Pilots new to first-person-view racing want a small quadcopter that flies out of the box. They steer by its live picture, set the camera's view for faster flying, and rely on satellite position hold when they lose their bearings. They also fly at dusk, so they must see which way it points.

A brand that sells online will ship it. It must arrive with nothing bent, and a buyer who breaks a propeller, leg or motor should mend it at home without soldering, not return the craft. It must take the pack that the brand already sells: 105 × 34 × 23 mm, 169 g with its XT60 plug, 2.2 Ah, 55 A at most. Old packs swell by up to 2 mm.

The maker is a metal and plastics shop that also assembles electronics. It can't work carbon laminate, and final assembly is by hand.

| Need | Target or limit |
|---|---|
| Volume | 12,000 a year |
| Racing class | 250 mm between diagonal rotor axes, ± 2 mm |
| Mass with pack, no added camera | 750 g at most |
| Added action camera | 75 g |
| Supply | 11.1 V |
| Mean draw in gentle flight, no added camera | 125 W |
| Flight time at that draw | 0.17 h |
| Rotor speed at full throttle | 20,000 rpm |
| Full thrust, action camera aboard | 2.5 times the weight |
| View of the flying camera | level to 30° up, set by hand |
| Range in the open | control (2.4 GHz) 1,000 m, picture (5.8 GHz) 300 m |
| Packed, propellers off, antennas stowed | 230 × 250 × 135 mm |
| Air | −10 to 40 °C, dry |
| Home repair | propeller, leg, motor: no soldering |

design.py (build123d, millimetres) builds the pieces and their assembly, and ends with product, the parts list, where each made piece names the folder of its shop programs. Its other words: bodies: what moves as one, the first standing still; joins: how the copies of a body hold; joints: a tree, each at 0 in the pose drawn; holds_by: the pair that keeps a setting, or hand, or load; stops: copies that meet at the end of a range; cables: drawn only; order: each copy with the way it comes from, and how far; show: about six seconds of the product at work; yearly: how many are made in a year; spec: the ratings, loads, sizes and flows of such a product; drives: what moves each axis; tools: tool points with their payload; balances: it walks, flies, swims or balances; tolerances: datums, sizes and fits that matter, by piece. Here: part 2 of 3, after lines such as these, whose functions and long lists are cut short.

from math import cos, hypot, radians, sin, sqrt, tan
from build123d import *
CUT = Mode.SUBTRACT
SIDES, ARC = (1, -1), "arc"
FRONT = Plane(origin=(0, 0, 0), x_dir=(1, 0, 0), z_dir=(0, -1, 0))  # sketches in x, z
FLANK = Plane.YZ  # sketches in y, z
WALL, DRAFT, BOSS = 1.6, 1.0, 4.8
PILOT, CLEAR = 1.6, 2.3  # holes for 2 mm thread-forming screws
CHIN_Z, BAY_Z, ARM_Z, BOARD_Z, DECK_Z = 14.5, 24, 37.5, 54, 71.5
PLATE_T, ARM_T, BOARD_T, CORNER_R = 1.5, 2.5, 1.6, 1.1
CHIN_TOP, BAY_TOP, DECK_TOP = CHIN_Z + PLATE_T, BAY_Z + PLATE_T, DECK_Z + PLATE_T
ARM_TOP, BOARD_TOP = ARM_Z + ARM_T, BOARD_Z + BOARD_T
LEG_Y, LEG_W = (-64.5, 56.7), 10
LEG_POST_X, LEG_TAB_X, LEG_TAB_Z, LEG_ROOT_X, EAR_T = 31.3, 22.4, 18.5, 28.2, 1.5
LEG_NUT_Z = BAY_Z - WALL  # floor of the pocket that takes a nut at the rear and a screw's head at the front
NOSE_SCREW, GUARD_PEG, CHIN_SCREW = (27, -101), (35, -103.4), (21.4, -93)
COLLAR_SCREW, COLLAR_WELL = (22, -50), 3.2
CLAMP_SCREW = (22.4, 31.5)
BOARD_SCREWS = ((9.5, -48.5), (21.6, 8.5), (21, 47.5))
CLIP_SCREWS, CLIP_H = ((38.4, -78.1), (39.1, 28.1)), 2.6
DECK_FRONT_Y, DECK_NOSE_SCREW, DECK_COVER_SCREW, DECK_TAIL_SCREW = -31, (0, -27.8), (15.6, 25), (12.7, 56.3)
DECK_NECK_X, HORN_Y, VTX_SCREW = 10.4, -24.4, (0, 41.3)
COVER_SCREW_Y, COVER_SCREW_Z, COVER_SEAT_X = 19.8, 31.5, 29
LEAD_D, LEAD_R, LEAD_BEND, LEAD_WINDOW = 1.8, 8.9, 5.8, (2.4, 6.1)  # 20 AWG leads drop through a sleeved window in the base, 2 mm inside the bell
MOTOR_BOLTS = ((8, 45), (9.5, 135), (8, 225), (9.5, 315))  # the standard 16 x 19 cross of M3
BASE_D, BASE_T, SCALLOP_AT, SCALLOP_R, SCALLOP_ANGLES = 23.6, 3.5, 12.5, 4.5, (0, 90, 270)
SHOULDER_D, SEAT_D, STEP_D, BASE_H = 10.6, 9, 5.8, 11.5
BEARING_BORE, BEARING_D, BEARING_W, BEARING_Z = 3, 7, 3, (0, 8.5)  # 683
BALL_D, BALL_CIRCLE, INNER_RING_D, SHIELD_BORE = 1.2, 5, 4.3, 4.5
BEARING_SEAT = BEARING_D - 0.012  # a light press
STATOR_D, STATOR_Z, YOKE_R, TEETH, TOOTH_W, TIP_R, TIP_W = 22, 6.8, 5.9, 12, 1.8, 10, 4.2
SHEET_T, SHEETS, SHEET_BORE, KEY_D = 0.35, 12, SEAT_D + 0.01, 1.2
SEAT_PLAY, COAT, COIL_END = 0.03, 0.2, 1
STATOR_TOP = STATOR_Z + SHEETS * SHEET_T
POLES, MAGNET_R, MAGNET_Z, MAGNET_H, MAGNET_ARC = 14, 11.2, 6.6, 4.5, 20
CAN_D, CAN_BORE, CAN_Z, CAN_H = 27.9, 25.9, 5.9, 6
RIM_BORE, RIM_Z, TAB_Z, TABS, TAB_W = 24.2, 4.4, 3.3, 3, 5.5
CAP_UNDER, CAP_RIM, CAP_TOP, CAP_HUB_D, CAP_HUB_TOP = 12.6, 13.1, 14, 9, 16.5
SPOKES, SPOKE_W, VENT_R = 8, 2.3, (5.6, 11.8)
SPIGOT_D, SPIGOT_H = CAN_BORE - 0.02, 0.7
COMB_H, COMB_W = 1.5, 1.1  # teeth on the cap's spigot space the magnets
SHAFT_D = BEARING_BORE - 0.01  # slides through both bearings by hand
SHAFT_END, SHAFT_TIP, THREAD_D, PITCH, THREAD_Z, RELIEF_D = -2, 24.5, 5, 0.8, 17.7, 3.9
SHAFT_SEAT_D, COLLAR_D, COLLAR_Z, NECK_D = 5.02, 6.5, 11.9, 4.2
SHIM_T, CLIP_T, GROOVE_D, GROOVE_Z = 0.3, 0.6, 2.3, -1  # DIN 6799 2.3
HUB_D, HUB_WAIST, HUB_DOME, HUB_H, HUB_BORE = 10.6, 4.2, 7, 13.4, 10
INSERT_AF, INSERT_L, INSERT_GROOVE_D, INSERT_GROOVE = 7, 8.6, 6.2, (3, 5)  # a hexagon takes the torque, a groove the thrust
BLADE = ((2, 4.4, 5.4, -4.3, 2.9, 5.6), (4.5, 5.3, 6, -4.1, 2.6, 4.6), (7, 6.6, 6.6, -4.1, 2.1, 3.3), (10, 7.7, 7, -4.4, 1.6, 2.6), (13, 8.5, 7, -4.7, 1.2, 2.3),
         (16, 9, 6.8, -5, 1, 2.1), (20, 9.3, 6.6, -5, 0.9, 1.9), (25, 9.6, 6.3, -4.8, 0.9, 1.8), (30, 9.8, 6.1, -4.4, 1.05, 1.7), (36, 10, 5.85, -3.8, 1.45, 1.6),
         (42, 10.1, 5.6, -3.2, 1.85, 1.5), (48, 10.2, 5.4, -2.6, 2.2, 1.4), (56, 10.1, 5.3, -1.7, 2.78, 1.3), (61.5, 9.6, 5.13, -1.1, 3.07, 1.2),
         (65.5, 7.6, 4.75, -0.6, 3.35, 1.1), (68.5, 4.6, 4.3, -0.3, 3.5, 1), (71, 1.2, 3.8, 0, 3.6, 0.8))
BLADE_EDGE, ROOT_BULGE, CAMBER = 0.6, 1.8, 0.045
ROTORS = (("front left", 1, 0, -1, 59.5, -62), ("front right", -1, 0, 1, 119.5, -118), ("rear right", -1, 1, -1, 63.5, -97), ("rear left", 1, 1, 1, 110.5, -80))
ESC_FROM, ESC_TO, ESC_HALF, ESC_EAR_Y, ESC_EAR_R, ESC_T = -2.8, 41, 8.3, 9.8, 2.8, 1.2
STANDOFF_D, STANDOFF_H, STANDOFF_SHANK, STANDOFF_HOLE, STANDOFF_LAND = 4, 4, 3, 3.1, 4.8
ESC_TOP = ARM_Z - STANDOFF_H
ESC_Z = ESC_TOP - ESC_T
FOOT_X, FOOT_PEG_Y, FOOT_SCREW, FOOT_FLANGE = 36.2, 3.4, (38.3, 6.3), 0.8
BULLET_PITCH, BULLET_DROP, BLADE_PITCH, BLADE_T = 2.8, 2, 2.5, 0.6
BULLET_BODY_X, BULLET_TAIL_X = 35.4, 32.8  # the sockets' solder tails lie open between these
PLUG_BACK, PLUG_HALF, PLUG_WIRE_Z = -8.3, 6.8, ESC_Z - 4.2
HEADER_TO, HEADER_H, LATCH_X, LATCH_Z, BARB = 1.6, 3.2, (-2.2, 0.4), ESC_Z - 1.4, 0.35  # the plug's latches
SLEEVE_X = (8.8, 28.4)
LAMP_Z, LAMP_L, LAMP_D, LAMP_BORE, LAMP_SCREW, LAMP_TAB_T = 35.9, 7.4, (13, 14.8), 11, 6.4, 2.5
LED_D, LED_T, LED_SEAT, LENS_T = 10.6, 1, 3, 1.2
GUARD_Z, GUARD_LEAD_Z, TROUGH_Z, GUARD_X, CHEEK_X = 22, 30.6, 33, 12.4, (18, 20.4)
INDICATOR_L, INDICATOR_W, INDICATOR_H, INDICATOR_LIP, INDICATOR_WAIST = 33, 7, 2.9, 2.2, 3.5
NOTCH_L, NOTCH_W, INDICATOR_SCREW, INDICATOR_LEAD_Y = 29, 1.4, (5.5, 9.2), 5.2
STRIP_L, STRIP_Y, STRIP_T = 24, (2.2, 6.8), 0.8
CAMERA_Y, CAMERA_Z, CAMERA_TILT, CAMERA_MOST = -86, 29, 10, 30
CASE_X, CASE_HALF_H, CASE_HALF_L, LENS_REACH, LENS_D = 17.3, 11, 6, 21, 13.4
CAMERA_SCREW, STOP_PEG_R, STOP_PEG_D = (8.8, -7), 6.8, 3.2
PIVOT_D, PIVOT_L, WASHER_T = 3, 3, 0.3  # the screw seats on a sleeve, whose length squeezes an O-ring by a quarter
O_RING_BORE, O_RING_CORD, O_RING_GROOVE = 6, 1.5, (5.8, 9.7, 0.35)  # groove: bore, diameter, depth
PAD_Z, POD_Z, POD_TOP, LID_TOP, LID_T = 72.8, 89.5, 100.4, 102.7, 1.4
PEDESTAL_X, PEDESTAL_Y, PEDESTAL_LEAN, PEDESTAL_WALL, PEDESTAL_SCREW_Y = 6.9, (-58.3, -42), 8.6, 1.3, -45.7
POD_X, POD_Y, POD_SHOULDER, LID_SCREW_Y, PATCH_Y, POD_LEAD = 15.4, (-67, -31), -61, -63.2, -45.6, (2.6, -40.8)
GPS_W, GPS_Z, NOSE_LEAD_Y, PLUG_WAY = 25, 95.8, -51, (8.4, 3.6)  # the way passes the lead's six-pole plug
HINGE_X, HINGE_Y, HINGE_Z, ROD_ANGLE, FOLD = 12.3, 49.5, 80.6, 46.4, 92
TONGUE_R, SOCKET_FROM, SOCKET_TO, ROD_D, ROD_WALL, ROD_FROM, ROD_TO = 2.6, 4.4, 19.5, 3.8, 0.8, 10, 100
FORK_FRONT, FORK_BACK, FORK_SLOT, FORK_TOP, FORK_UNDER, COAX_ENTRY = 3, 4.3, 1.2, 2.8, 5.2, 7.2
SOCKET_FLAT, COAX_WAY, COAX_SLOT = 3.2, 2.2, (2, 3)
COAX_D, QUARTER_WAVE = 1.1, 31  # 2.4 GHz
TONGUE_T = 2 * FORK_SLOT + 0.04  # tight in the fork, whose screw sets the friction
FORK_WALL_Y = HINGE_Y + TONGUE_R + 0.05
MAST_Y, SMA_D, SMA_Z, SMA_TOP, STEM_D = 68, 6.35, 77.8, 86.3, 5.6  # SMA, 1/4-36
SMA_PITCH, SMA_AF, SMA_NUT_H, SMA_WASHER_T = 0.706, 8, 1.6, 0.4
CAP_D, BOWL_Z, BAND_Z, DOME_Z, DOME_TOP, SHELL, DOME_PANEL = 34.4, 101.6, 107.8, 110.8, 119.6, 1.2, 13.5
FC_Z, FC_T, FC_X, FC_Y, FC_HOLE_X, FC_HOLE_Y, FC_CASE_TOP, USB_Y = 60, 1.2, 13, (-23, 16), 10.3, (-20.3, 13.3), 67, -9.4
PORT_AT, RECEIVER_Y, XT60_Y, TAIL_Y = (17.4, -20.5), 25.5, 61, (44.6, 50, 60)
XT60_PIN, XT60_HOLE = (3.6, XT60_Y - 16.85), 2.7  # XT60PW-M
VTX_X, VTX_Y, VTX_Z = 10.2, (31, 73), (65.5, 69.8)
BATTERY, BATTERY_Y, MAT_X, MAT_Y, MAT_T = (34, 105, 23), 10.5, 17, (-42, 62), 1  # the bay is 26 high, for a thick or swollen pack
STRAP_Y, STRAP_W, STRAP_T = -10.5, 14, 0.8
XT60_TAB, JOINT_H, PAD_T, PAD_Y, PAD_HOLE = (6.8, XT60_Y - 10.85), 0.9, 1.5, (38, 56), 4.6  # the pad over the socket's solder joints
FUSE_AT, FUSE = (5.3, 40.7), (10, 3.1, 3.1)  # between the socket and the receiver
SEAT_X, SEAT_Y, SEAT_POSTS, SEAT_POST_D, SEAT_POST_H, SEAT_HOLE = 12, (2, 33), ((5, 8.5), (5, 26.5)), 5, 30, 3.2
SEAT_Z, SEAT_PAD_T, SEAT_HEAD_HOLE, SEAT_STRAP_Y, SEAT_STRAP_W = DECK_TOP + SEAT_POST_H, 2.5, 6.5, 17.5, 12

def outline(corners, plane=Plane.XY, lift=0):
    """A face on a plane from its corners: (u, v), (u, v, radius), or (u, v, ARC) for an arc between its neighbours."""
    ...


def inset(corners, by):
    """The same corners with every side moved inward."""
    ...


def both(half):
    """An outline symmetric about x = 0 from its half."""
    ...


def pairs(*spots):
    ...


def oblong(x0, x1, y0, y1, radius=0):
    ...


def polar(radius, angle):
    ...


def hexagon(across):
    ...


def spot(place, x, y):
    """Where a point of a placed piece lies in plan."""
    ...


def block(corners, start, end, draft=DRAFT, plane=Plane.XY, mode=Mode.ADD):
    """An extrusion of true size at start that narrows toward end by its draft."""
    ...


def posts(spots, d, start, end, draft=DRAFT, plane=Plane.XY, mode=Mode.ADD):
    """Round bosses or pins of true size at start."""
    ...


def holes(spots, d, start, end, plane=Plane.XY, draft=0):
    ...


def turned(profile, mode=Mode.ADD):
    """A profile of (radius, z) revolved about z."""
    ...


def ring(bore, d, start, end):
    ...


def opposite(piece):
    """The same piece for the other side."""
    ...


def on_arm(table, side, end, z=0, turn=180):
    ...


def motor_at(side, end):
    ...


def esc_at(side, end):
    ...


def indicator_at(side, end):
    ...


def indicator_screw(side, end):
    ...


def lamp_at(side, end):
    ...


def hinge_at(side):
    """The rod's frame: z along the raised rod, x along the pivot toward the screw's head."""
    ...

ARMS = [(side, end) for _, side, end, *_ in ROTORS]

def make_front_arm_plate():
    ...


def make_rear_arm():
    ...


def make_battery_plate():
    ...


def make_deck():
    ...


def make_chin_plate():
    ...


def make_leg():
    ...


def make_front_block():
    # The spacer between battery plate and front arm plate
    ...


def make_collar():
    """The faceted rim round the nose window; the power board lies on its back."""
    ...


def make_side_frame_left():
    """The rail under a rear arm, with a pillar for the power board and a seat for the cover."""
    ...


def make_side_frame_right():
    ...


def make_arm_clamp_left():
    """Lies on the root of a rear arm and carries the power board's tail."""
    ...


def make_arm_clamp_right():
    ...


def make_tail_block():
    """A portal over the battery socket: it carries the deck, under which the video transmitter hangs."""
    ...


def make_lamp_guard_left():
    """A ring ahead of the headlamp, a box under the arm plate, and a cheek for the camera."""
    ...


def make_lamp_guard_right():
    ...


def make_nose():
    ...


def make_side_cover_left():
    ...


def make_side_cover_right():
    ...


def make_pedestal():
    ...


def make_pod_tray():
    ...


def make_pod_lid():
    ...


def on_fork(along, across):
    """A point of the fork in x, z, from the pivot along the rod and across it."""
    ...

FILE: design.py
def antenna_mount_moulding():
    part_y, base = FORK_WALL_Y, DECK_TOP + 2.2
    upper = [(on_fork(-8.5, FORK_TOP)[0], base), on_fork(-8.5, FORK_TOP), (*on_fork(2.8, FORK_TOP), 0.6)]
    lower = [(*on_fork(2.8, -FORK_UNDER), 0.6), on_fork(-3.4, -FORK_UNDER), (13.3, DECK_TOP)]
    slot = [on_fork(2.8, FORK_SLOT), on_fork(-5.6, FORK_SLOT), on_fork(-5.6, -FORK_SLOT), on_fork(2.8, -FORK_SLOT)]
    ear_y = DECK_TAIL_SCREW[1] + 2.6
    with BuildPart() as mount:
        block(both([*upper, *slot, *lower]), -part_y, FORK_FRONT - HINGE_Y, 0.6, FRONT)
        block(both([*upper, *lower]), -part_y, -HINGE_Y - FORK_BACK, 0, FRONT)
        for side in SIDES:
            window = [on_fork(0.4, FORK_SLOT), on_fork(-5.6, FORK_SLOT), on_fork(-5.6, -FORK_SLOT), on_fork(0.4, -FORK_SLOT)]
            block([(side * x, z) for x, z in window], -part_y, -HINGE_Y - FORK_BACK, 0, FRONT, CUT)
        block(oblong(-15.4, 15.4, DECK_TOP, DECK_TOP + WALL), -part_y, -ear_y, 0.6, FRONT)
        block(oblong(-6.3, 6.3, DECK_TOP + 0.1, base - 0.1, 0.5), FORK_FRONT - HINGE_Y - 0.2, FORK_FRONT - HINGE_Y + 2.6, 0, FRONT)
        holes(pairs(DECK_TAIL_SCREW), CLEAR, DECK_TOP - 0.3, DECK_TOP + WALL)
        block(mount_window(), DECK_TOP - 0.3, base + 0.3, 0, mode=CUT)
    return mount.part


def mount_window():
    return oblong(-2.8, 2.8, HINGE_Y - 2, HINGE_Y + 1.8, 0.8)


def make_antenna_mount():
    with BuildPart() as pivot:
        posts([(0, 0)], CLEAR, FORK_TOP + 0.3, 0, 0, FLANK)
        posts([(0, 0)], PILOT, 0, -FORK_UNDER - 0.3, 0, FLANK)
    with BuildPart() as mount:
        add(antenna_mount_moulding())
        add([pivot.part.moved(hinge_at(side)) for side in SIDES], mode=CUT)
    return mount.part


def coax_slot():
    """Long enough for the coaxial lead to bend from the front into the rod."""
    wide, long = COAX_SLOT
    return oblong(-wide / 2, wide / 2, COAX_ENTRY - long / 2, COAX_ENTRY + long / 2, wide / 2)


def make_antenna_socket():
    rings = [corner for z in (14.4, 16.2) for corner in ((2.8, z), (3.05, z + 0.2), (3.05, z + 1), (2.8, z + 1.2))]
    with BuildPart() as socket:
        turned([(0, SOCKET_FROM), (3.1, SOCKET_FROM), (3.6, SOCKET_FROM + 0.8), (3.6, 8), (2.8, 12.4), *rings, (2.8, 17.9), (3, 18.1), (3, 18.8), (2.6, SOCKET_TO), (0, SOCKET_TO)])
        block(oblong(-SOCKET_FLAT, SOCKET_FLAT, -SOCKET_FLAT, SOCKET_FLAT), SOCKET_FROM, SOCKET_TO, 0, mode=Mode.INTERSECT)  # four facets
        block([(-TONGUE_R, -TONGUE_R, TONGUE_R), (TONGUE_R, -TONGUE_R, TONGUE_R), (TONGUE_R, SOCKET_FROM + 0.5), (-TONGUE_R, SOCKET_FROM + 0.5)], -TONGUE_T / 2, TONGUE_T / 2, 0, FLANK)
        holes([(0, 0)], 2.15, -2, 2, FLANK)
        holes([(0, 0)], ROD_D + 0.1, SOCKET_TO, ROD_FROM)
        holes([(0, 0)], COAX_WAY, ROD_FROM, COAX_ENTRY)
        block(coax_slot(), -4, 4, 0, FRONT, CUT)
    return socket.part


def make_antenna_rod():
    with BuildPart() as rod:
        add(ring(ROD_D - 2 * ROD_WALL, ROD_D, ROD_FROM, ROD_TO))
    return rod.part


def make_mushroom_bowl():
    r, neck = CAP_D / 2, STEM_D / 2 + 0.05
    with BuildPart() as bowl:
        turned([(neck, BOWL_Z - 1.4), (neck + 1.2, BOWL_Z - 1.4), (neck + 1.4, BOWL_Z), (11.6, BOWL_Z + 0.8, 10), (r - 0.2, BAND_Z - 2, 2), (r, BAND_Z), (r - SHELL, BAND_Z),
                (r - SHELL - 0.2, BAND_Z - 1.3), (11.2, BOWL_Z + 0.8 + SHELL, 9), (neck, BOWL_Z + SHELL)])
    return bowl.part


def make_mushroom_ring():
    """Joins bowl and dome; its lips centre both."""
    r, lip = CAP_D / 2, CAP_D / 2 - SHELL - 0.1
    with BuildPart() as band:
        turned([(r + 0.1, BAND_Z), (r + 0.05, DOME_Z), (lip, DOME_Z), (lip - 0.05, DOME_Z + 0.8), (lip - 1, DOME_Z + 0.8), (lip - 1.1, BAND_Z - 0.5), (lip - 0.15, BAND_Z - 0.5), (lip, BAND_Z)])
    return band.part


def make_mushroom_dome():
    r = CAP_D / 2
    with BuildPart() as dome:
        turned([(r, DOME_Z), (r - 0.1, DOME_Z + 1.7, 0.8), (r - 1.6, DOME_Z + 2.5), (12.4, DOME_TOP - 1.7, 7), (8.6, DOME_TOP, 2), (0, DOME_TOP),
                (0, DOME_TOP - 1.4), (8.4, DOME_TOP - 1.4), (11.6, DOME_TOP - 2.7, 6), (r - 2.4, DOME_Z + 1.5), (r - SHELL, DOME_Z + 1), (r - SHELL, DOME_Z)])
        block(oblong(-DOME_PANEL / 2, DOME_PANEL / 2, -DOME_PANEL / 2, DOME_PANEL / 2, 5), DOME_TOP, DOME_TOP - 0.3, 35, mode=CUT)
    return dome.part


# ---------------------------------------------------------------- Camera, controller case, lamps, small mouldings
def make_camera_case():
    x, h, l = CASE_X, CASE_HALF_H, CASE_HALF_L
    groove = ring(*O_RING_GROOVE[:2], -O_RING_GROOVE[2], 0.5)
    with BuildPart() as case:
        for end in (l, -l):
            block(oblong(-x, x, -h, h, 2), 0, end, 0.6, FRONT)
        block(oblong(-13.2, 13.2, -h + 1.3, h - 1.3, 1), -l, l - 1.4, 0.6, FRONT, CUT)
        for side in SIDES:
            block(oblong(side * 14.4, side * (x - 1.3), 2.6, h - 1.5, 0.6), -l, l - 1.4, 0.6, FRONT, CUT)
            posts([(0, -STOP_PEG_R)], STOP_PEG_D, side * (x - 0.5), side * (CHEEK_X[1] - 0.3), 0, FLANK)
            holes([(0, 0)], PILOT, side * (x + 1), side * 12.9, FLANK)
        add([groove.moved(Rot(0, side * 90, 0) * Pos(0, 0, x)) for side in SIDES], mode=CUT)
        holes([(0, 0)], 14.4, l, 0, FRONT)
        holes(pairs(CAMERA_SCREW), CLEAR, l, 0, FRONT)
    return case.part


def fc_holes():
    return pairs(*((FC_HOLE_X, y) for y in FC_HOLE_Y))


def make_controller_case():
    plan, board_top = oblong(-FC_X - 1.5, FC_X + 1.5, FC_Y[0] - 1.5, FC_Y[1] + 1.5, 3.4), FC_Z + FC_T
    with BuildPart() as case:
        block(plan, FC_Z, FC_CASE_TOP)
        chamfer(case.faces().sort_by(Axis.Z)[-1].edges(), 0.6)
        block(inset(plan, 1.2), FC_Z, FC_CASE_TOP - 1.2, mode=CUT)
        posts(fc_holes(), 4.2, board_top, FC_CASE_TOP - 0.8, -DRAFT)
        holes(fc_holes(), PILOT, board_top, FC_CASE_TOP)
        add(controller_openings(), mode=CUT)
    return case.part


def controller_openings():
    """For the satellite module's plug, the flat cable and USB."""
    with BuildPart() as openings:
        for way in (oblong(-5.3, 5.3, FC_Y[0] - 2, FC_Y[0] + 0.5), oblong(-7.3, 7.3, FC_Y[1] - 0.5, FC_Y[1] + 2), oblong(FC_X - 0.5, FC_X + 2, USB_Y - 5.3, USB_Y + 5.3)):
            block(way, FC_Z, FC_Z + FC_T + 3.3, 4)
    return openings.part


def make_lamp_housing():
    small, big = (d / 2 for d in LAMP_D)
    ribs = [point for k in range(3) for z, r in ((1.2 + 1.9 * k, small + (big - small) * (k + 1) / 3.4),) for point in ((r - 0.15, z), (r - 0.6, z), (r - 0.55, z + 0.7), (r, z + 0.7))]
    with BuildPart() as barrel:
        turned([(0, 0), (small, 0), *ribs, (big, LAMP_L - 0.5), (big - 0.4, LAMP_L), (LAMP_BORE / 2 + 0.5, LAMP_L), (LAMP_BORE / 2 + 0.5, LAMP_L - LENS_T),
                (LAMP_BORE / 2, LAMP_L - LENS_T), (LAMP_BORE / 2 - 0.05, LED_SEAT), (4.6, LED_SEAT), (4.6, 1.4), (0, 1.4)])
    top = ARM_Z - LAMP_Z
    with BuildPart() as lamp:
        add(barrel.part.moved(FRONT.location))
        block(oblong(-3.7, 3.7, -0.5, LAMP_SCREW + 2.8, 0), top, top - LAMP_TAB_T, 0)
        holes([(0, LAMP_SCREW)], CLEAR, top, top - LAMP_TAB_T)
        block(lamp_lead_way(), -0.1, 1.5, 0, FRONT, CUT)
    return lamp.part


def lamp_lead_way():
    return oblong(-3.4, 3.4, -3.2, -1.2, 0.9)


def make_lamp_lens():
    with BuildPart() as lens:
        turned([(0, 0), (LAMP_BORE / 2 + 0.45, 0), (LAMP_BORE / 2 + 0.45, LENS_T - 0.1), (3, LENS_T + 0.2, 20), (0, LENS_T + 0.2)])
        block(oblong(LAMP_BORE / 2 + 0.05, LAMP_BORE, -3, 3), 0, LENS_T + 0.2, 0, mode=CUT)  # a flat leaves room for the gate's stub
    return lens.part


def indicator_jaw():
    """The room for the arm, with play above it for the plate's thickness; it opens by its draft."""
    back, end, roof, half = NOTCH_W - 0.1, INDICATOR_SCREW[1] + 3, ARM_TOP + 0.2, INDICATOR_L / 2 + 0.3
    flare = (end - back) * tan(radians(0.55))
    with BuildPart() as jaw:
        block([(back, ARM_Z), (end, ARM_Z - flare), (end, roof + flare), (back, roof)], -half, half, 0, FLANK)
    return jaw.part


def make_indicator_lens():
    """Slides over the arm's edge, with the lamp strip in its roof."""
    half, neck, waist, top, low = INDICATOR_L / 2, NOTCH_L / 2 - 0.9, INDICATOR_WAIST, ARM_TOP + INDICATOR_H, ARM_Z - INDICATOR_LIP
    x, y = INDICATOR_SCREW
    roof = [(half - 2.2, 0, ARM_TOP), (half, waist, ARM_TOP), (half - 0.6, INDICATOR_W, ARM_TOP), (half - 2.3, 0.05, ARM_TOP + 1.2), (half - 0.1, waist, ARM_TOP + 1),
            (half - 0.7, INDICATOR_W, ARM_TOP + 1), (half - 3.2, 2.4, top - 0.05), (half - 3, waist, top), (half - 2.9, INDICATOR_W, top - 0.1)]
    with BuildPart() as lens:
        ConvexPolyhedron([(side * u, w, z) for side in SIDES for u, w, z in roof])
        block(both([(neck - 0.1, 0), (neck, waist), (x + 2.5, waist), (x + 2.3, y + 2.3, 2), (x - 2.3, y + 2.3, 2), (x - 2.5, waist)]), ARM_TOP, low, 0)
        add(indicator_jaw(), mode=CUT)
        block([(-1, low + 0.05), (waist, low), (y + 3, low + 0.1), (y + 3, low - 1), (-1, low - 1)], -half, half, 0, FLANK, CUT)
        block(oblong(-STRIP_L / 2 - 0.4, STRIP_L / 2 + 0.4, ARM_TOP - 0.5, top - 1.05), -INDICATOR_W, -STRIP_Y[0] + 0.2, 0.6, FRONT, CUT)
        holes(pairs(INDICATOR_SCREW), PILOT, ARM_Z, low)
    return lens.part


def make_controller_foot():
    with BuildPart() as foot:
        block(oblong(FOOT_X - 2.6, FOOT_X + 2.6, -4.3, 4.3, 1.2), ESC_TOP, ARM_Z)
        block(oblong(FOOT_X - 0.4, ESC_TO - 0.2, -ESC_HALF, ESC_HALF, 1), ESC_TOP, ESC_TOP + FOOT_FLANGE, 0)
        posts([(FOOT_X, way * FOOT_PEG_Y) for way in SIDES], 1.3, ARM_Z, ARM_Z + 2, 0)
        holes([(FOOT_X, 0)], PILOT, ARM_Z, ESC_TOP)
        holes(foot_screws(), CLEAR, ESC_TOP, ESC_TOP + FOOT_FLANGE)
    return foot.part


def foot_screws():
    return [(FOOT_SCREW[0], way * FOOT_SCREW[1]) for way in SIDES]


def make_lead_clip():
    # Holds the indicator's lead against the arm
    with BuildPart() as clip:
        block([(-2.3, -2.3, 2), (6, -2, 0.8), (6, 2, 0.8), (-2.3, 2.3, 2)], 0, -CLIP_H, 0)
        block(oblong(2.8, 4.8, -3, 3), 0, 0.9 - CLIP_H, 0, mode=CUT)
        holes([(0, 0)], PILOT, 0, -CLIP_H)
    return clip.part


# ---------------------------------------------------------------- Motor and propeller
def motor_bolts():
    return [polar(r, angle) for r, angle in MOTOR_BOLTS]


def base_profile():
    (low, high), seat, step, tube = BEARING_Z, BEARING_SEAT / 2, STEP_D / 2, (SEAT_D - SEAT_PLAY) / 2
    outside = [(BASE_D / 2 - 0.3, 0), (BASE_D / 2, 0.3), (BASE_D / 2, BASE_T), (SHOULDER_D / 2, BASE_T), (SHOULDER_D / 2, STATOR_Z), (tube, STATOR_Z),
               (tube, BASE_H - 0.3), (tube - 0.3, BASE_H)]
    return outside, [(seat + 0.2, BASE_H), (seat, BASE_H - 0.2), (seat, high), (step, high), (step, low + BEARING_W), (seat, low + BEARING_W), (seat, 0.2), (seat + 0.2, 0)]


def lead_window(by=0):
    u, v = (size / 2 - by for size in LEAD_WINDOW)
    return oblong(-LEAD_R - u, -LEAD_R + u, -v, v, u)


def make_motor_base():
    with BuildPart() as base:
        turned([point for half in base_profile() for point in half])
        holes([polar(SCALLOP_AT, angle) for angle in SCALLOP_ANGLES], 2 * SCALLOP_R, 0, BASE_T)
        block(lead_window(), 0, BASE_T, 0, mode=CUT)
        holes(motor_bolts(), 3, 0, BASE_T)
    return base.part


def lamination_outline():
    r, root = STATOR_D / 2, sqrt(YOKE_R ** 2 - (TOOTH_W / 2) ** 2)
    half = [(root, TOOTH_W / 2, 0.2), (TIP_R - 0.1, TOOTH_W / 2, 0.2), (TIP_R + 0.15, TIP_W / 2, 0.2), (sqrt(r * r - (TIP_W / 2) ** 2), TIP_W / 2, 0.2)]
    tooth = [*((x, -y, c) for x, y, c in half), (r + 0.05, 0, 8), *reversed(half)]
    return [(*spot(Rot(0, 0, 360 / TEETH * k), x, y), c) for k in range(TEETH) for x, y, c in tooth]


def make_lamination():
    with BuildPart() as sheet:
        block(lamination_outline(), 0, SHEET_T, 0)
        holes([(0, 0)], SHEET_BORE, 0, SHEET_T)
        holes([(SHEET_BORE / 2, 0)], KEY_D, 0, SHEET_T)  # the key of the stacking mandrel lines the teeth up
    return sheet.part


def make_stator_coat():
    """Epoxy in the slots and on both ends of the pack; the bore, its seat and the teeth's faces are masked."""
    low, high = STATOR_Z - COAT, STATOR_TOP + COAT
    with BuildPart() as coat:
        block(inset(lamination_outline(), -COAT), low, high, 0)
        add(ring(SHOULDER_D + 0.4, STATOR_D - 1, low, high), mode=Mode.INTERSECT)
        block(lamination_outline(), STATOR_Z, STATOR_TOP, 0, mode=CUT)
    return coat.part


def make_winding():
    """Twelve coils, joined under the stack."""
    low, high, r0, r1 = STATOR_Z - COAT, STATOR_TOP + COAT, YOKE_R + COAT + 0.1, TIP_R - COAT - 0.2
    with BuildPart() as coil:
        loft([outline(oblong(-w, w, low - COIL_END, high + COIL_END, 1.1), FLANK, r) for r, w in ((r0, 1.6), (r1, 2.4))], ruled=True)
        block(oblong(-TOOTH_W / 2 - COAT, TOOTH_W / 2 + COAT, low, high), r0, r1, 0, FLANK, CUT)
    with BuildPart() as winding:
        with PolarLocations(0, TEETH):
            add(coil.part)
        add(ring(2 * r0 + 0.6, 2 * r0 + 2.2, low - COIL_END - 0.5, low - 0.6))
    return winding.part


def make_magnet():
    with BuildPart() as magnet:
        revolve(outline(oblong(MAGNET_R, CAN_BORE / 2 - 0.02, MAGNET_Z + 0.05, MAGNET_Z + MAGNET_H), FRONT), Axis.Z, MAGNET_ARC)
    return magnet.part


def make_balance_putty():
    """Under the magnets; its place and length are what the balancing machine finds for each bell."""
    with BuildPart() as putty:
        revolve(outline(oblong(MAGNET_R + 0.1, RIM_BORE / 2, MAGNET_Z - 1, MAGNET_Z), FRONT), Axis.Z, 40)
    return putty.part


def make_motor_can():
    with BuildPart() as can:
        turned(oblong(CAN_BORE / 2, CAN_D / 2, CAN_Z, CAN_Z + CAN_H))
    return can.part


def make_motor_rim():
    r, bore = CAN_D / 2, RIM_BORE / 2
    with BuildPart() as rim:
        turned([(bore, TAB_Z), (r, TAB_Z), (r, CAN_Z), (SPIGOT_D / 2, CAN_Z), (SPIGOT_D / 2, CAN_Z + SPIGOT_H), (bore, CAN_Z + SPIGOT_H)])
        with BuildSketch(Plane.XY.offset(TAB_Z)):
            Circle(r + 1)
            with PolarLocations(r - 1, TABS):
                Rectangle(6, TAB_W, mode=CUT)
        extrude(amount=RIM_Z - TAB_Z, mode=CUT)
    return rim.part


def vent_outline(reach):
    """The gap between two spokes, about +x, out to a radius."""
    half = 180 / SPOKES
    edge = lambda r, way: spot(Rot(0, 0, way * half), sqrt(r * r - (SPOKE_W / 2) ** 2), -way * SPOKE_W / 2)
    return [(*edge(VENT_R[0], -1), 0.8), (*edge(reach, -1), 0.9), (reach + 0.1, 0, 3), (*edge(reach, 1), 0.9), (*edge(VENT_R[0], 1), 0.8)]


def comb_angles():
    pitch = 360 / POLES
    return [(MAGNET_ARC + pitch) / 2 + k * pitch for k in range(POLES)]


def make_motor_cap():
    r, seat, hub = CAN_D / 2, CAN_Z + CAN_H, CAP_HUB_D / 2
    with BuildPart() as comb:
        with BuildSketch(Plane.XY.offset(seat - SPIGOT_H)):
            with PolarLocations(SPIGOT_D / 2, POLES, comb_angles()[0]):
                Rectangle(4, COMB_W)
        extrude(amount=-COMB_H)
        add(ring(RIM_BORE, SPIGOT_D, CAN_Z, seat), mode=Mode.INTERSECT)
    with BuildPart() as cap:
        turned([(THREAD_D / 2, CAP_UNDER), (RIM_BORE / 2, CAP_UNDER), (RIM_BORE / 2, seat - SPIGOT_H), (SPIGOT_D / 2, seat - SPIGOT_H), (SPIGOT_D / 2, seat), (r, seat), (r, CAP_RIM),
                (r - 1.2, CAP_TOP), (hub + 0.6, CAP_TOP), (hub, CAP_TOP + 0.6), (hub, CAP_HUB_TOP), (THREAD_D / 2, CAP_HUB_TOP)])
        add(comb.part)
        for k in range(SPOKES):
            for reach, floor in ((VENT_R[1], CAP_UNDER - 0.1), (r + 2, CAP_RIM + 0.2)):
                block([(*spot(Rot(0, 0, 360 / SPOKES * k), x, y), c) for x, y, c in vent_outline(reach)], floor, CAP_TOP + 1, 0, mode=CUT)
    return cap.part


def shaft_profile():
    r, thread, groove = SHAFT_D / 2, THREAD_D / 2, GROOVE_D / 2
    return [(0, SHAFT_END), (r - 0.3, SHAFT_END), (r, SHAFT_END + 0.3), (r, GROOVE_Z), (groove, GROOVE_Z), (groove, GROOVE_Z + CLIP_T + 0.05), (r, GROOVE_Z + CLIP_T + 0.05),
            (r, BASE_H), (NECK_D / 2, BASE_H), (NECK_D / 2, COLLAR_Z), (COLLAR_D / 2, COLLAR_Z), (COLLAR_D / 2, CAP_UNDER), (SHAFT_SEAT_D / 2, CAP_UNDER),
            (SHAFT_SEAT_D / 2, CAP_HUB_TOP - 0.7), (RELIEF_D / 2 + 0.4, CAP_HUB_TOP - 0.3), (RELIEF_D / 2, CAP_HUB_TOP - 0.3), (RELIEF_D / 2, THREAD_Z), (thread, THREAD_Z),
            (thread, SHAFT_TIP - 0.6), (thread - 0.6, SHAFT_TIP), (0, SHAFT_TIP)]


def make_motor_shaft():
    """M5 x 0.8 for the propeller: right-hand on anticlockwise motors, left-hand on clockwise ones."""
    with BuildPart() as shaft:
        turned(shaft_profile())
    return shaft.part


def blade_section(r, lead_y, lead_z, trail_y, trail_z, thick):
    lead, trail, land = Vector(r, lead_y, lead_z), Vector(r, trail_y, trail_z), Vector(0, 0, max(BLADE_EDGE, thick - ROOT_BULGE) / 2)
    crest = trail + (lead - trail) * 0.6 + Vector(0, 0, CAMBER * (lead_y - trail_y))
    rise = Vector(0, 0, thick / 2)
    return Wire([Edge.make_spline([lead + land, crest + rise, trail + land], parameters=[0, 0.4, 1]), Edge.make_line(trail + land, trail - land),
                 Edge.make_spline([trail - land, crest - rise, lead - land], parameters=[0, 0.6, 1]), Edge.make_line(lead - land, lead + land)])


def insert_body():
    with BuildPart() as body:
        block([(y, x) for x, y in hexagon(INSERT_AF)], 0, INSERT_L, 0)  # its corners point along the blades
        add(ring(INSERT_GROOVE_D, HUB_D, *INSERT_GROOVE), mode=CUT)
    return body.part


def make_hub_insert():
    """A hexagonal moulding insert after DIN 16903, M5; it stands on the mould's core pin."""
    with BuildPart() as insert:
        add(insert_body())
        holes([(0, 0)], THREAD_D, 0, INSERT_L)
    return insert.part


def make_propeller_ccw():
    r = HUB_D / 2
    blade = Solid.make_loft([blade_section(*row) for row in BLADE])
    with BuildPart() as propeller:
        with BuildSketch(FRONT):
            with BuildLine():
                Polyline((0, HUB_H), (0, 0), (r - 0.06, 0), (r, HUB_WAIST), (r - 0.03, HUB_DOME))
                Spline((r - 0.03, HUB_DOME), (r * 0.72, HUB_H - 1.9), (0, HUB_H), tangents=((-0.03, 1), (-1, 0)))
            make_face()
        revolve(axis=Axis.Z)
        add([blade, blade.rotate(Axis.Z, 180)])
        add(insert_body(), mode=CUT)
        holes([(0, 0)], THREAD_D - 1, INSERT_L, HUB_BORE, draft=DRAFT)
    return propeller.part


def make_propeller_cw():
    return opposite(make_propeller_ccw())


# ---------------------------------------------------------------- Boards, bare, with the underside at z = 0
def power_board_outline():
    return both([(14.8, -66, 1.5), (14.8, -42.5, 2), (25.4, -6.4, 1), (21.2, -6.4, 0.8), (21.2, 0, 1), (25, 4.5, 1), (25, 35, 2), (23.6, 42, 2), (23.6, 52, 1.5), (19.5, 55.5, 1.5), (19.5, 61, 1.5)])


def make_power_board():
    with BuildPart() as board:
        block(power_board_outline(), 0, BOARD_T, 0)
        holes([*pairs(*BOARD_SCREWS), *fc_holes()], 2.2, 0, BOARD_T)
        holes(pairs(XT60_PIN), XT60_HOLE, 0, BOARD_T)
    return board.part


def make_flight_controller():
    with BuildPart() as board:
        block(oblong(-FC_X, FC_X, *FC_Y, 2), 0, FC_T, 0)
        holes(fc_holes(), 2.2, 0, FC_T)
    return board.part


def esc_outline():
    ear = ESC_EAR_Y + ESC_EAR_R
    half = [(ESC_FROM, ear, ESC_EAR_R), (ESC_EAR_R, ear, ESC_EAR_R), (ESC_EAR_R, ESC_HALF, 1), (ESC_TO, ESC_HALF, 1)]
    return [*half, *((x, -y, r) for x, y, r in reversed(half))]


def make_speed_controller():
    with BuildPart() as board:
        block(esc_outline(), 0, ESC_T, 0)
        holes([(0, way * ESC_EAR_Y) for way in SIDES], STANDOFF_HOLE, 0, ESC_T)
        holes(foot_screws(), 2.2, 0, ESC_T)
    return board.part


def make_lamp_board():
    with BuildPart() as board:
        posts([(0, 0)], LED_D, 0, LED_T, 0)
    return board.part


def make_indicator_strip():
    with BuildPart() as board:
        block(oblong(-STRIP_L / 2, STRIP_L / 2, *STRIP_Y, 0.6), 0, STRIP_T, 0)
    return board.part


def mat_outline():
    return oblong(-MAT_X, MAT_X, *MAT_Y, 3)


def make_battery_mat():
    with BuildPart() as mat:
        block(mat_outline(), 0, MAT_T, 0)
    return mat.part


def pad_outline():
    return oblong(-MAT_X, MAT_X, *PAD_Y, 3)


def make_seat_pad():
    # Thicker than the heads of the seat's screws
    with BuildPart() as pad:
        block(oblong(-SEAT_X, SEAT_X, *SEAT_Y, 3), 0, SEAT_PAD_T, 0)
        holes(pairs(*SEAT_POSTS), SEAT_HEAD_HOLE, 0, SEAT_PAD_T)
    return pad.part


def make_battery_pad():
    # Keeps the pack off the socket's live solder joints
    with BuildPart() as pad:
        block(pad_outline(), 0, PAD_T, 0)
        holes(pairs(XT60_PIN, XT60_TAB), PAD_HOLE, 0, PAD_T)
    return pad.part


# ---------------------------------------------------------------- Bought parts
def tapping_screw(length):
    with BuildPart() as screw:
        turned([(0, -length), (0.2, -length), (1, 1.6 - length), (1, 0), (1.9, 0), (1.9, 0.9), (1.3, 1.65), (0, 1.65)])
        block(hexagon(1.5), 0.7, 1.7, 0, mode=CUT)
    return screw.part


def make_flat_screw():
    # Its low, smooth head keeps clear of the battery
    with BuildPart() as screw:
        turned([(0, -12), (0.2, -12), (1, -10.4), (1, 0), (2, 0), (2, 0.5, 0.3), (0, 0.5)])
        block(hexagon(1.3), -0.5, 0.5, 0, mode=CUT)
    return screw.part


def pan_screw(length):
    """M2 with the pan head of ISO 7045, but a hexagon socket."""
    with BuildPart() as screw:
        turned([(0, -length), (0.75, -length), (1, 0.25 - length), (1, 0), (2, 0), (2, 0.7), (1.2, 1.6), (0, 1.6)])
        block(hexagon(1.5), 0.7, 1.6, 0, mode=CUT)
    return screw.part


def make_cap_screw():
    """ISO 4762 M2 x 25."""
    with BuildPart() as screw:
        turned([(0, -25), (0.75, -25), (1, -24.75), (1, 0), (1.9, 0), (1.9, 1.8), (1.75, 2), (0, 2)])
        block(hexagon(1.5), 0.9, 2, 0, mode=CUT)
    return screw.part


def make_motor_screw():
    """ISO 7380 M3 x 6."""
    with BuildPart() as screw:
        turned([(0, -6), (1.15, -6), (1.5, -5.65), (1.5, 0), (2.85, 0), (2.85, 0.3), (2.4, 1, 2), (1.2, 1.65), (0, 1.65)])
        block(hexagon(2), 0.6, 1.7, 0, mode=CUT)
    return screw.part


def make_lock_nut():
    """ISO 10511 M2."""
    with BuildPart() as nut:
        block(hexagon(4), 0, 1.6, 0)
        turned([(1, 1.6), (1.9, 1.6), (1.6, 2.2), (1, 2.2)])
        holes([(0, 0)], 2, 0, 1.6)
    return nut.part


def make_o_ring():
    with BuildPart() as o_ring:
        Torus((O_RING_BORE + O_RING_CORD) / 2, O_RING_CORD / 2)
    return o_ring.part


def make_outer_ring():
    # A 683's outer ring with its shields; the balls are drawn as one bead
    with BuildPart() as outer:
        add(ring(SHIELD_BORE, BEARING_D, 0, BEARING_W))
        with Locations((0, 0, BEARING_W / 2)):
            Torus(BALL_CIRCLE / 2, BALL_D / 2)
    return outer.part

def make_inner_ring():
    """The balls run in its raceway, and keep it in the bearing."""
    with BuildPart() as inner:
        add(ring(BEARING_BORE, INNER_RING_D, 0, BEARING_W))
        with Locations((0, 0, BEARING_W / 2)):
            Torus(BALL_CIRCLE / 2, BALL_D / 2 + 0.03, mode=CUT)
    return inner.part


def make_e_clip():
    with BuildPart() as clip:
        add(ring(GROOVE_D, 6, 0, CLIP_T))
        block([(0, -0.95), (3.2, -1.3), (3.2, 1.3), (0, 0.95)], 0, CLIP_T, 0, mode=CUT)
    return clip.part


def make_standoff():
    """Soldered in a plated hole, with a fillet at its shoulder and at its shank."""
    with BuildPart() as standoff:
        turned([(1, -ESC_T - 0.4), (STANDOFF_SHANK / 2, -ESC_T - 0.4), (STANDOFF_SHANK / 2, 0), (STANDOFF_D / 2, 0), (STANDOFF_D / 2, STANDOFF_H), (1, STANDOFF_H)])
    return standoff.part


def make_bullet_block():
    """Three 2 mm bullet sockets in one body, under the board; an iron reaches their tails."""
    with BuildPart() as sockets:
        block(oblong(BULLET_BODY_X, ESC_TO, -4.4, 4.4, 0.5), ESC_Z, ESC_Z - 2 * BULLET_DROP, 0)
        for k in (-1, 0, 1):
            block(oblong(BULLET_TAIL_X, BULLET_BODY_X, k * BULLET_PITCH - 0.8, k * BULLET_PITCH + 0.8), ESC_Z, ESC_Z - 0.8, 0)
        posts(foot_screws(), 4.2, ESC_Z, ESC_Z - 2 * BULLET_DROP, 0)
        holes(foot_screws(), PILOT, ESC_Z, ESC_Z - 2 * BULLET_DROP)
        holes([(k * BULLET_PITCH, ESC_Z - BULLET_DROP) for k in (-1, 0, 1)], 2, ESC_TO, ESC_TO - 5, FLANK)
    return sockets.part


def blades(thick, top, mode):
    for k in range(-2, 3):
        across = oblong(-7, ESC_FROM, k * BLADE_PITCH - thick / 2, k * BLADE_PITCH + thick / 2)
        block(across, top, ESC_Z - (2 if k == 1 else 2.6), 0, mode=mode)  # the low blade is the key


def make_blade_header():
    with BuildPart() as header:
        block(oblong(ESC_FROM, HEADER_TO, -PLUG_HALF, PLUG_HALF), ESC_Z, ESC_Z - HEADER_H, 0)
        for side in SIDES:  # notches for the plug's latches
            block(oblong(ESC_FROM, HEADER_TO, side * (PLUG_HALF - BARB - 0.1), side * PLUG_HALF), ESC_Z, LATCH_Z, 0, mode=CUT)
        blades(BLADE_T, ESC_Z - 0.6, Mode.ADD)
    return header.part


def make_blade_plug():
    """Its slots are open above, so it goes on from below; the wires lie under them, and leave by its back or by either end."""
    foot, inner, outer = PLUG_WIRE_Z - 1.2, PLUG_HALF + 0.05, PLUG_HALF + 0.75
    latch = [(PLUG_HALF, foot), (outer, foot), (outer, LATCH_Z + 1.2), (inner, LATCH_Z + 1.2), (PLUG_HALF - BARB, LATCH_Z + 0.45), (PLUG_HALF - BARB, LATCH_Z + 0.35), (inner, LATCH_Z - 0.05),
             (inner, foot + 0.8), (PLUG_HALF, foot + 0.8)]
    with BuildPart() as plug:
        block(oblong(PLUG_BACK, ESC_FROM, -PLUG_HALF, PLUG_HALF, 0.4), ESC_Z - 0.4, foot, 0)
        block(oblong(ESC_FROM - 1, LATCH_X[1], -PLUG_HALF, PLUG_HALF), ESC_Z - HEADER_H, foot, 0)
        for side in SIDES:
            block([(side * y, z) for y, z in latch], *LATCH_X, 0, FLANK)
        blades(BLADE_T - 0.04, ESC_Z, CUT)  # its contacts grip the blades
    return plug.part


def make_sleeve():
    with BuildPart() as sleeve:
        inside = oblong(-ESC_HALF + 0.04, ESC_HALF - 0.04, ESC_Z - 2.2, ESC_TOP + 1.35, 1.2)
        block(inset(inside, -0.3), *SLEEVE_X, 0, FLANK)
        block(inside, *SLEEVE_X, 0, FLANK, CUT)
    return sleeve.part


def make_lead_sleeve():
    """Keeps a motor's three leads together, and off the edges of base and arm."""
    with BuildPart() as sleeve:
        for by, mode in ((0.03, Mode.ADD), (0.28, CUT)):
            block(lead_window(by), -ARM_T - 0.5, BASE_T + 1, 0, mode=mode)
    return sleeve.part


def make_camera_module():
    """A board camera with an M12 lens."""
    face = CASE_HALF_L - 1.4
    with BuildPart() as camera:
        block(oblong(-12.6, 12.6, -9.3, 9.3, 1.5), -3.6, -2.4, 0, FRONT)
        block(oblong(-7, 7, -7, 7, 1), -2.4, face, 0, FRONT)
        posts(pairs(CAMERA_SCREW), 4, -2.4, face, 0, FRONT)
        posts([(0, 0)], 14, face, 11.5, 0, FRONT)
        posts([(0, 0)], 12, 11.5, LENS_REACH - 4, 0, FRONT)
        posts([(0, 0)], LENS_D, LENS_REACH - 4, LENS_REACH, 0, FRONT)
        holes([(0, 0)], 9.4, LENS_REACH, LENS_REACH - 1, FRONT, 35)
        posts([(0, 0)], 6, LENS_REACH - 1, LENS_REACH - 0.4, 62, FRONT)
        holes(pairs(CAMERA_SCREW), PILOT, face, -1, FRONT)
    return camera.part


def make_satellite_module():
    half = GPS_W / 2
    with BuildPart() as module:
        block(oblong(-half, half, PATCH_Y - half, PATCH_Y + half, 1.5), GPS_Z, GPS_Z + 1, 0)
        block(oblong(-11, 11, PATCH_Y - 11.4, PATCH_Y + 10.6, 4), GPS_Z + 1, GPS_Z + 5, 0)  # ceramic patch
        block(oblong(-8, 8, PATCH_Y - 9, PATCH_Y + 3), GPS_Z, GPS_Z - 2.4, 0)
    return module.part


def make_receiver():
    with BuildPart() as receiver:
        block(oblong(-12.5, 12.5, RECEIVER_Y - 3, RECEIVER_Y + 13, 1.5), BOARD_TOP, BOARD_TOP + 6, 0)
        posts([(10.9, RECEIVER_Y + 11.4)], 2.4, BOARD_TOP + 6, BOARD_TOP + 7, 0)  # bind button
    return receiver.part


def make_video_transmitter():
    low, high = VTX_Z
    with BuildPart() as transmitter:
        block(oblong(-VTX_X, VTX_X, *VTX_Y, 2), low, high, 0)
        block(oblong(-4.4, -0.3, 31.9, 34.5), high, DECK_Z + 0.8, 0)
        block(oblong(-4.2, 4.2, 36.8, 38.3), high, DECK_Z + 0.8, 0)
        posts([VTX_SCREW], 4.4, high, DECK_Z, 0)
        holes([VTX_SCREW], 2, DECK_Z, low + 0.6)
    return transmitter.part


def make_transmitter_jack():
    with BuildPart() as jack:
        block([(x, y + MAST_Y) for x, y in hexagon(SMA_AF)], VTX_Z[1], DECK_Z, 0)
        posts([(0, MAST_Y)], SMA_D, DECK_Z, SMA_Z + 4.4, 0)
    return jack.part


def make_jack_nut():
    # Clamps the jack to the deck
    with BuildPart() as nut:
        block(hexagon(SMA_AF), 0, SMA_NUT_H, 0)
        holes([(0, 0)], SMA_D, 0, SMA_NUT_H)
    return nut.part


def make_antenna_whip():
    """A sleeve dipole on the end of the receiver's coaxial lead, inside the rod."""
    tip, lead, sleeve = ROD_TO - 2, COAX_D / 2, ROD_D / 2 - ROD_WALL - 0.05
    feed = tip - QUARTER_WAVE
    with BuildPart() as whip:
        turned([(0, ROD_FROM), (lead, ROD_FROM), (lead, feed - QUARTER_WAVE), (sleeve, feed - QUARTER_WAVE), (sleeve, feed), (0.35, feed), (0.35, tip), (0, tip)])
    return whip.part


def make_antenna_plug():
    with BuildPart() as plug:
        block(hexagon(SMA_AF), SMA_Z, SMA_TOP - 1.6, 0)
        posts([(0, 0)], 7.4, SMA_TOP - 1.6, SMA_TOP, 0)
        holes([(0, 0)], SMA_D, SMA_Z, SMA_Z + 4.4)
    return plug.part


def make_antenna_stem():
    with BuildPart() as stem:
        turned([(0, SMA_TOP), (STEM_D / 2 - 0.15, SMA_TOP), (STEM_D / 2 - 0.15, 94), (STEM_D / 2, 95), (STEM_D / 2, BOWL_Z + 2), (1.8, BOWL_Z + 2), (1.8, BAND_Z - 1), (0, BAND_Z - 1)])
    return stem.part


def make_cloverleaf():
    """Three wire lobes of a quarter wave, 13 mm, on a ferrule."""
    with BuildPart() as lobe:
        with BuildSketch(Plane.XY.rotated((42, 0, 0))):
            for r, inner, mode in ((12.4, 0, Mode.ADD), (11.6, 0.8, CUT)):
                with BuildLine():
                    arc = CenterArc((0, 0), r, inner * 4, 90 - inner * 8)
                    Polyline(arc @ 1, (inner, inner), arc @ 0)
                make_face(mode=mode)
        extrude(amount=0.8)
    with BuildPart() as element:
        posts([(0, 0)], 3.6, BAND_Z - 1, BAND_Z + 1, 0)
        with Locations((0, 0, BAND_Z - 0.8)), PolarLocations(0.3, 3):
            add(lobe.part)
    return element.part


def make_user_port():
    with BuildPart() as port:
        block(oblong(-2.4, 2.4, -5.4, 5.4, 0.8), 0, 8.6, 0)
        ears = [(0, way * 6.6) for way in SIDES]
        posts(ears, 3, 0, 2.2, 0)
        holes(ears, 1.4, 2.2, 0.4)
        block(oblong(-1.5, 1.5, -4.2, 4.2), 3, 8.6, 0, mode=CUT)
        posts([(0, k * 2.54) for k in (-1, 0, 1)], 0.8, 3, 7.6, 0)
    return port.part


def make_fuse():
    long, wide, high = FUSE
    with BuildPart() as fuse:
        block(oblong(-long / 2, long / 2, -wide / 2, wide / 2), 0, high, 0)
    return fuse.part


def xt60_section(by):
    """XT60: the bevelled side is minus."""
    return inset([(7.75, 0), (-5.5, 0), (-7.75, 2.3), (-7.75, 5.8), (-5.5, 8.1), (7.75, 8.1)], by)


def make_battery_socket():
    """XT60, lying on the board."""
    with BuildPart() as socket:
        block(xt60_section(0), 0, 16, 0, FRONT)
        block(xt60_section(0.9), 0, 7.6, 0, FRONT, CUT)
        posts(pairs((XT60_PIN[0], 4.05)), 3.5, 7.6, 1, 0, FRONT)
        posts(pairs((XT60_PIN[0], XT60_PIN[1] - XT60_Y)), 2.4, 5.2, -BOARD_T - JOINT_H, 0)  # its legs are clipped after soldering
    return socket.part


def make_battery_plug():
    with BuildPart() as plug:
        block(xt60_section(0), 0, -8.4, 0, FRONT)
        block(xt60_section(0.95), 0, 7.4, 0, FRONT)
        holes(pairs((XT60_PIN[0], 4.05)), 3.5, 7.6, 0.8, FRONT)
    return plug.part


def make_battery():
    wide, long, high = BATTERY
    with BuildPart() as battery:
        block(oblong(-wide / 2, wide / 2, 0, high), -long / 2, long / 2, 0, FRONT)
        fillet(battery.edges(), 2.5)
    return battery.part


def make_camera_strap():
    """Drawn closed round the bare seat."""
    half, top = SEAT_X + 0.1, SEAT_Z + PLATE_T + SEAT_PAD_T
    inside = oblong(-half, half, SEAT_Z, top, 0.05)
    with BuildPart() as strap:
        block(inset(inside, -STRAP_T), -SEAT_STRAP_W / 2, SEAT_STRAP_W / 2, 0, FRONT)
        block(inside, -SEAT_STRAP_W / 2, SEAT_STRAP_W / 2, 0, FRONT, CUT)
    return strap.part


def make_strap():
    half, top = BATTERY[0] / 2 + 0.1, BAY_TOP + MAT_T + BATTERY[2]
    inside = [(-half, BAY_Z, 0.05), (half, BAY_Z, 0.05), (half, top, 2.5), (-half, top, 2.5)]
    with BuildPart() as strap:
        block(inset(inside, -STRAP_T), -STRAP_W / 2, STRAP_W / 2, 0, FRONT)
        block(inside, -STRAP_W / 2, STRAP_W / 2, 0, FRONT, CUT)
    return strap.part


# ---------------------------------------------------------------- Places
DOWN = Rot(180, 0, 0)
CAMERA_AT = Pos(0, CAMERA_Y, CAMERA_Z) * Rot(-CAMERA_TILT, 0, 0)
MAST_AT = Pos(0, MAST_Y)
MOTORS = [motor_at(side, end) for side, end in ARMS]
ESCS = [esc_at(side, end) for side, end in ARMS]
INDICATORS = [indicator_at(side, end) for side, end in ARMS]
LAMPS = [lamp_at(side, end) for end in (0, 1) for side in SIDES]
BELLS = [Pos(motor.position) * Rot(0, 0, row[5]) for motor, row in zip(MOTORS, ROTORS)]
HUBS = [Pos(motor.position) * Pos(0, 0, CAP_HUB_TOP) * Rot(0, 0, row[4]) for motor, row in zip(MOTORS, ROTORS)]
CW, CCW = ([k for k, row in enumerate(ROTORS) if row[3] == sense] for sense in (-1, 1))
CLIP_ANGLES = (-80, 95)


def from_above(spots, z):
    return [Pos(x, y, z) for x, y in spots]


def from_below(spots, z):
    return [Pos(x, y, z) * DOWN for x, y in spots]


def from_side(x, y, z):
    return [Pos(side * x, y, z) * Rot(0, side * 90, 0) for side in SIDES]


# Screws by what they hold, in the order of their copies
SCREWS = {
    "Screw 2x6": {
        "controller foot": [esc * Pos(x, y, ESC_TOP + FOOT_FLANGE) for esc in ESCS for x, y in foot_screws()],
        "controller end": [esc * Pos(FOOT_X, 0, ARM_TOP) for esc in ESCS],
        "indicator": from_above([indicator_screw(*arm) for arm in ARMS], ARM_TOP),
        "lead clip": from_above(pairs(*CLIP_SCREWS), ARM_TOP),
        "camera": [CAMERA_AT * Pos(x, -CASE_HALF_L, z) * Rot(90, 0, 0) for x, z in pairs(CAMERA_SCREW)],
        "chin": from_below(pairs(CHIN_SCREW), CHIN_Z),
        "power board": from_above(pairs(*BOARD_SCREWS[:2]), BOARD_TOP),
        "cover": from_side(COVER_SEAT_X + 1.3, COVER_SCREW_Y, COVER_SCREW_Z),
        "deck": from_above(pairs(DECK_NOSE_SCREW, DECK_COVER_SCREW), DECK_TOP),
        "lid": from_above([(0, LID_SCREW_Y)], POD_TOP - LID_T + 0.3)},
    "Screw 2x8": {
        "leg": from_above(pairs((LEG_POST_X, LEG_Y[0])), ARM_TOP + EAR_T) + from_above(pairs((LEG_POST_X, LEG_Y[1])), ARM_TOP),
        "tail block": from_above(pairs(BOARD_SCREWS[2]), BOARD_TOP + WALL),
        "antenna mount": from_above(pairs(DECK_TAIL_SCREW), DECK_TOP + WALL),
        "camera pivot": from_side(CASE_X + PIVOT_L + WASHER_T, CAMERA_Y, CAMERA_Z),
        "hinge": [hinge_at(side) * Pos(FORK_TOP, 0, 0) * Rot(0, 90, 0) for side in SIDES]},
    "Screw 2x12": {
        "nose": from_above(pairs(NOSE_SCREW), ARM_TOP + WALL)},
    "Flat screw 2x12": {
        "flight controller": from_below(fc_holes(), BOARD_Z)},
    "Screw 2x22": {
        "front leg": from_below(pairs((LEG_TAB_X, LEG_Y[0])), LEG_NUT_Z),
        "collar": from_below(pairs(COLLAR_SCREW), BAY_Z),
        "clamp": from_below(pairs(CLAMP_SCREW), BAY_Z)},
    "Screw 2x25": {
        "pod": from_above([(0, PEDESTAL_SCREW_Y)], POD_Z + WALL)}}


def screw_places(kind):
    return [place for places in SCREWS[kind].values() for place in places]


if __name__ == "__main__":
    rear_arm, leg, socket, rod = make_rear_arm(), make_leg(), make_antenna_socket(), make_antenna_rod()
    base, lamination, winding, magnet, can, rim, cap, shaft = (make_motor_base(), make_lamination(), make_winding(), make_magnet(), make_motor_can(),
                                                               make_motor_rim(), make_motor_cap(), make_motor_shaft())
    outer_ring, inner_ring, shim, e_clip = make_outer_ring(), make_inner_ring(), ring(3.1, 4.4, 0, SHIM_T), make_e_clip()
    coat, lead_sleeve, putty, whip = make_stator_coat(), make_lead_sleeve(), make_balance_putty(), make_antenna_whip()
    insert, propeller_cw, propeller_ccw, motor_screw = make_hub_insert(), make_propeller_cw(), make_propeller_ccw(), make_motor_screw()
    esc_board, foot, standoff, bullets, header, plug, sleeve = (make_speed_controller(), make_controller_foot(), make_standoff(), make_bullet_block(),
                                                                make_blade_header(), make_blade_plug(), make_sleeve())
    housing, lamp_board, lamp_lens, lens, strip, clip = make_lamp_housing(), make_lamp_board(), make_lamp_lens(), make_indicator_lens(), make_indicator_strip(), make_lead_clip()
    pivot, washer = ring(2.1, PIVOT_D, 0, PIVOT_L), ring(2.2, 5, 0, WASHER_T)
    spacer, o_ring, port, nut = ring(2.2, 4, BOARD_TOP, FC_Z), make_o_ring(), make_user_port(), make_lock_nut()
    seat_spacer, fuse = ring(3, SEAT_POST_D, 0, SEAT_POST_H), make_fuse()
    screw, flat_screw, m2x6, m2x8, m2x25 = {length: tapping_screw(length) for length in (6, 8, 12, 22, 25)}, make_flat_screw(), pan_screw(6), pan_screw(8), make_cap_screw()
    assembly = Compound(children=[
        Location() * make_battery_plate(),  # Battery plate-1
        Location() * make_front_arm_plate(),  # Front arm plate-1
        Location() * rear_arm,  # Rear arm-1
        Pos(0, 0, ARM_Z + ARM_TOP) * Rot(0, 180, 0) * rear_arm,  # Rear arm-2
        Location() * make_deck(),  # Deck-1
        Location() * make_chin_plate(),  # Chin plate-1
        *[Pos(0, y) * Rot(0, 0, turn) * leg for y in LEG_Y for turn in (0, 180)],  # Leg
        Location() * make_front_block(),  # Front block-1
        Location() * make_collar(),  # Collar-1
        Location() * make_side_frame_left(),  # Side frame left-1
        Location() * make_side_frame_right(),  # Side frame right-1
        Location() * make_arm_clamp_left(),  # Arm clamp left-1
        Location() * make_arm_clamp_right(),  # Arm clamp right-1
        Location() * make_tail_block(),  # Tail block-1
        Location() * make_lamp_guard_left(),  # Lamp guard left-1
        Location() * make_lamp_guard_right(),  # Lamp guard right-1
        Location() * make_nose(),  # Nose-1
        Location() * make_side_cover_left(),  # Side cover left-1
        Location() * make_side_cover_right(),  # Side cover right-1
        Location() * make_pedestal(),  # Pedestal-1
        Location() * make_pod_tray(),  # Pod tray-1
        Location() * make_pod_lid(),  # Pod lid-1
        Location() * make_satellite_module(),  # Satellite module-1
        Location() * make_antenna_mount(),  # Antenna mount-1
        *[hinge_at(side) * socket for side in SIDES],  # Antenna socket
        *[hinge_at(side) * rod for side in SIDES],  # Antenna rod
        *[hinge_at(side) * whip for side in SIDES],  # Antenna whip
        MAST_AT * make_antenna_plug(),  # Antenna plug-1
        MAST_AT * make_antenna_stem(),  # Antenna stem-1
        MAST_AT * make_cloverleaf(),  # Cloverleaf-1
        MAST_AT * make_mushroom_bowl(),  # Mushroom bowl-1
        MAST_AT * make_mushroom_ring(),  # Mushroom ring-1
        MAST_AT * make_mushroom_dome(),  # Mushroom dome-1
        CAMERA_AT * make_camera_case(),  # Camera case-1
        CAMERA_AT * make_camera_module(),  # Camera-1
        *[place * o_ring for place in from_side((CASE_X - O_RING_GROOVE[2] + CHEEK_X[0]) / 2, CAMERA_Y, CAMERA_Z)],  # Friction ring
        *[place * pivot for place in from_side(CASE_X, CAMERA_Y, CAMERA_Z)],  # Pivot sleeve
        *[place * washer for place in from_side(CASE_X + PIVOT_L, CAMERA_Y, CAMERA_Z)],  # Washer
        *[place * housing for place in LAMPS],  # Lamp housing
        *[place * FRONT.location * Pos(0, 0, LED_SEAT) * lamp_board for place in LAMPS[:2]],  # Headlamp board
        *[place * FRONT.location * Pos(0, 0, LED_SEAT) * lamp_board for place in LAMPS[2:]],  # Tail lamp board
        *[place * FRONT.location * Pos(0, 0, LAMP_L - LENS_T) * lamp_lens for place in LAMPS],  # Lamp lens
        *[place * lens for place in INDICATORS],  # Indicator lens
        *[place * Pos(0, 0, ARM_TOP) * strip for place in INDICATORS],  # Indicator strip
        *[on_arm(list(zip(CLIP_SCREWS, CLIP_ANGLES)), side, end, ARM_Z) * clip for end in (0, 1) for side in SIDES],  # Lead clip
        *[place * base for place in MOTORS],  # Motor base
        *[place * Pos(0, 0, STATOR_Z + k * SHEET_T) * lamination for place in MOTORS for k in range(SHEETS)],  # Stator lamination
        *[place * coat for place in MOTORS],  # Stator coat
        *[place * winding for place in MOTORS],  # Stator winding
        *[place * lead_sleeve for place in MOTORS],  # Lead sleeve
        *[place * Pos(0, 0, z) * outer_ring for place in MOTORS for z in BEARING_Z],  # Bearing outer ring
        *[place * Pos(0, 0, z) * inner_ring for place in MOTORS for z in BEARING_Z],  # Bearing inner ring
        *[BELLS[k] * shaft for k in CW],  # Motor shaft CW
        *[BELLS[k] * shaft for k in CCW],  # Motor shaft CCW
        *[place * cap for place in BELLS],  # Motor cap
        *[place * can for place in BELLS],  # Rotor can
        *[place * rim for place in BELLS],  # Motor rim
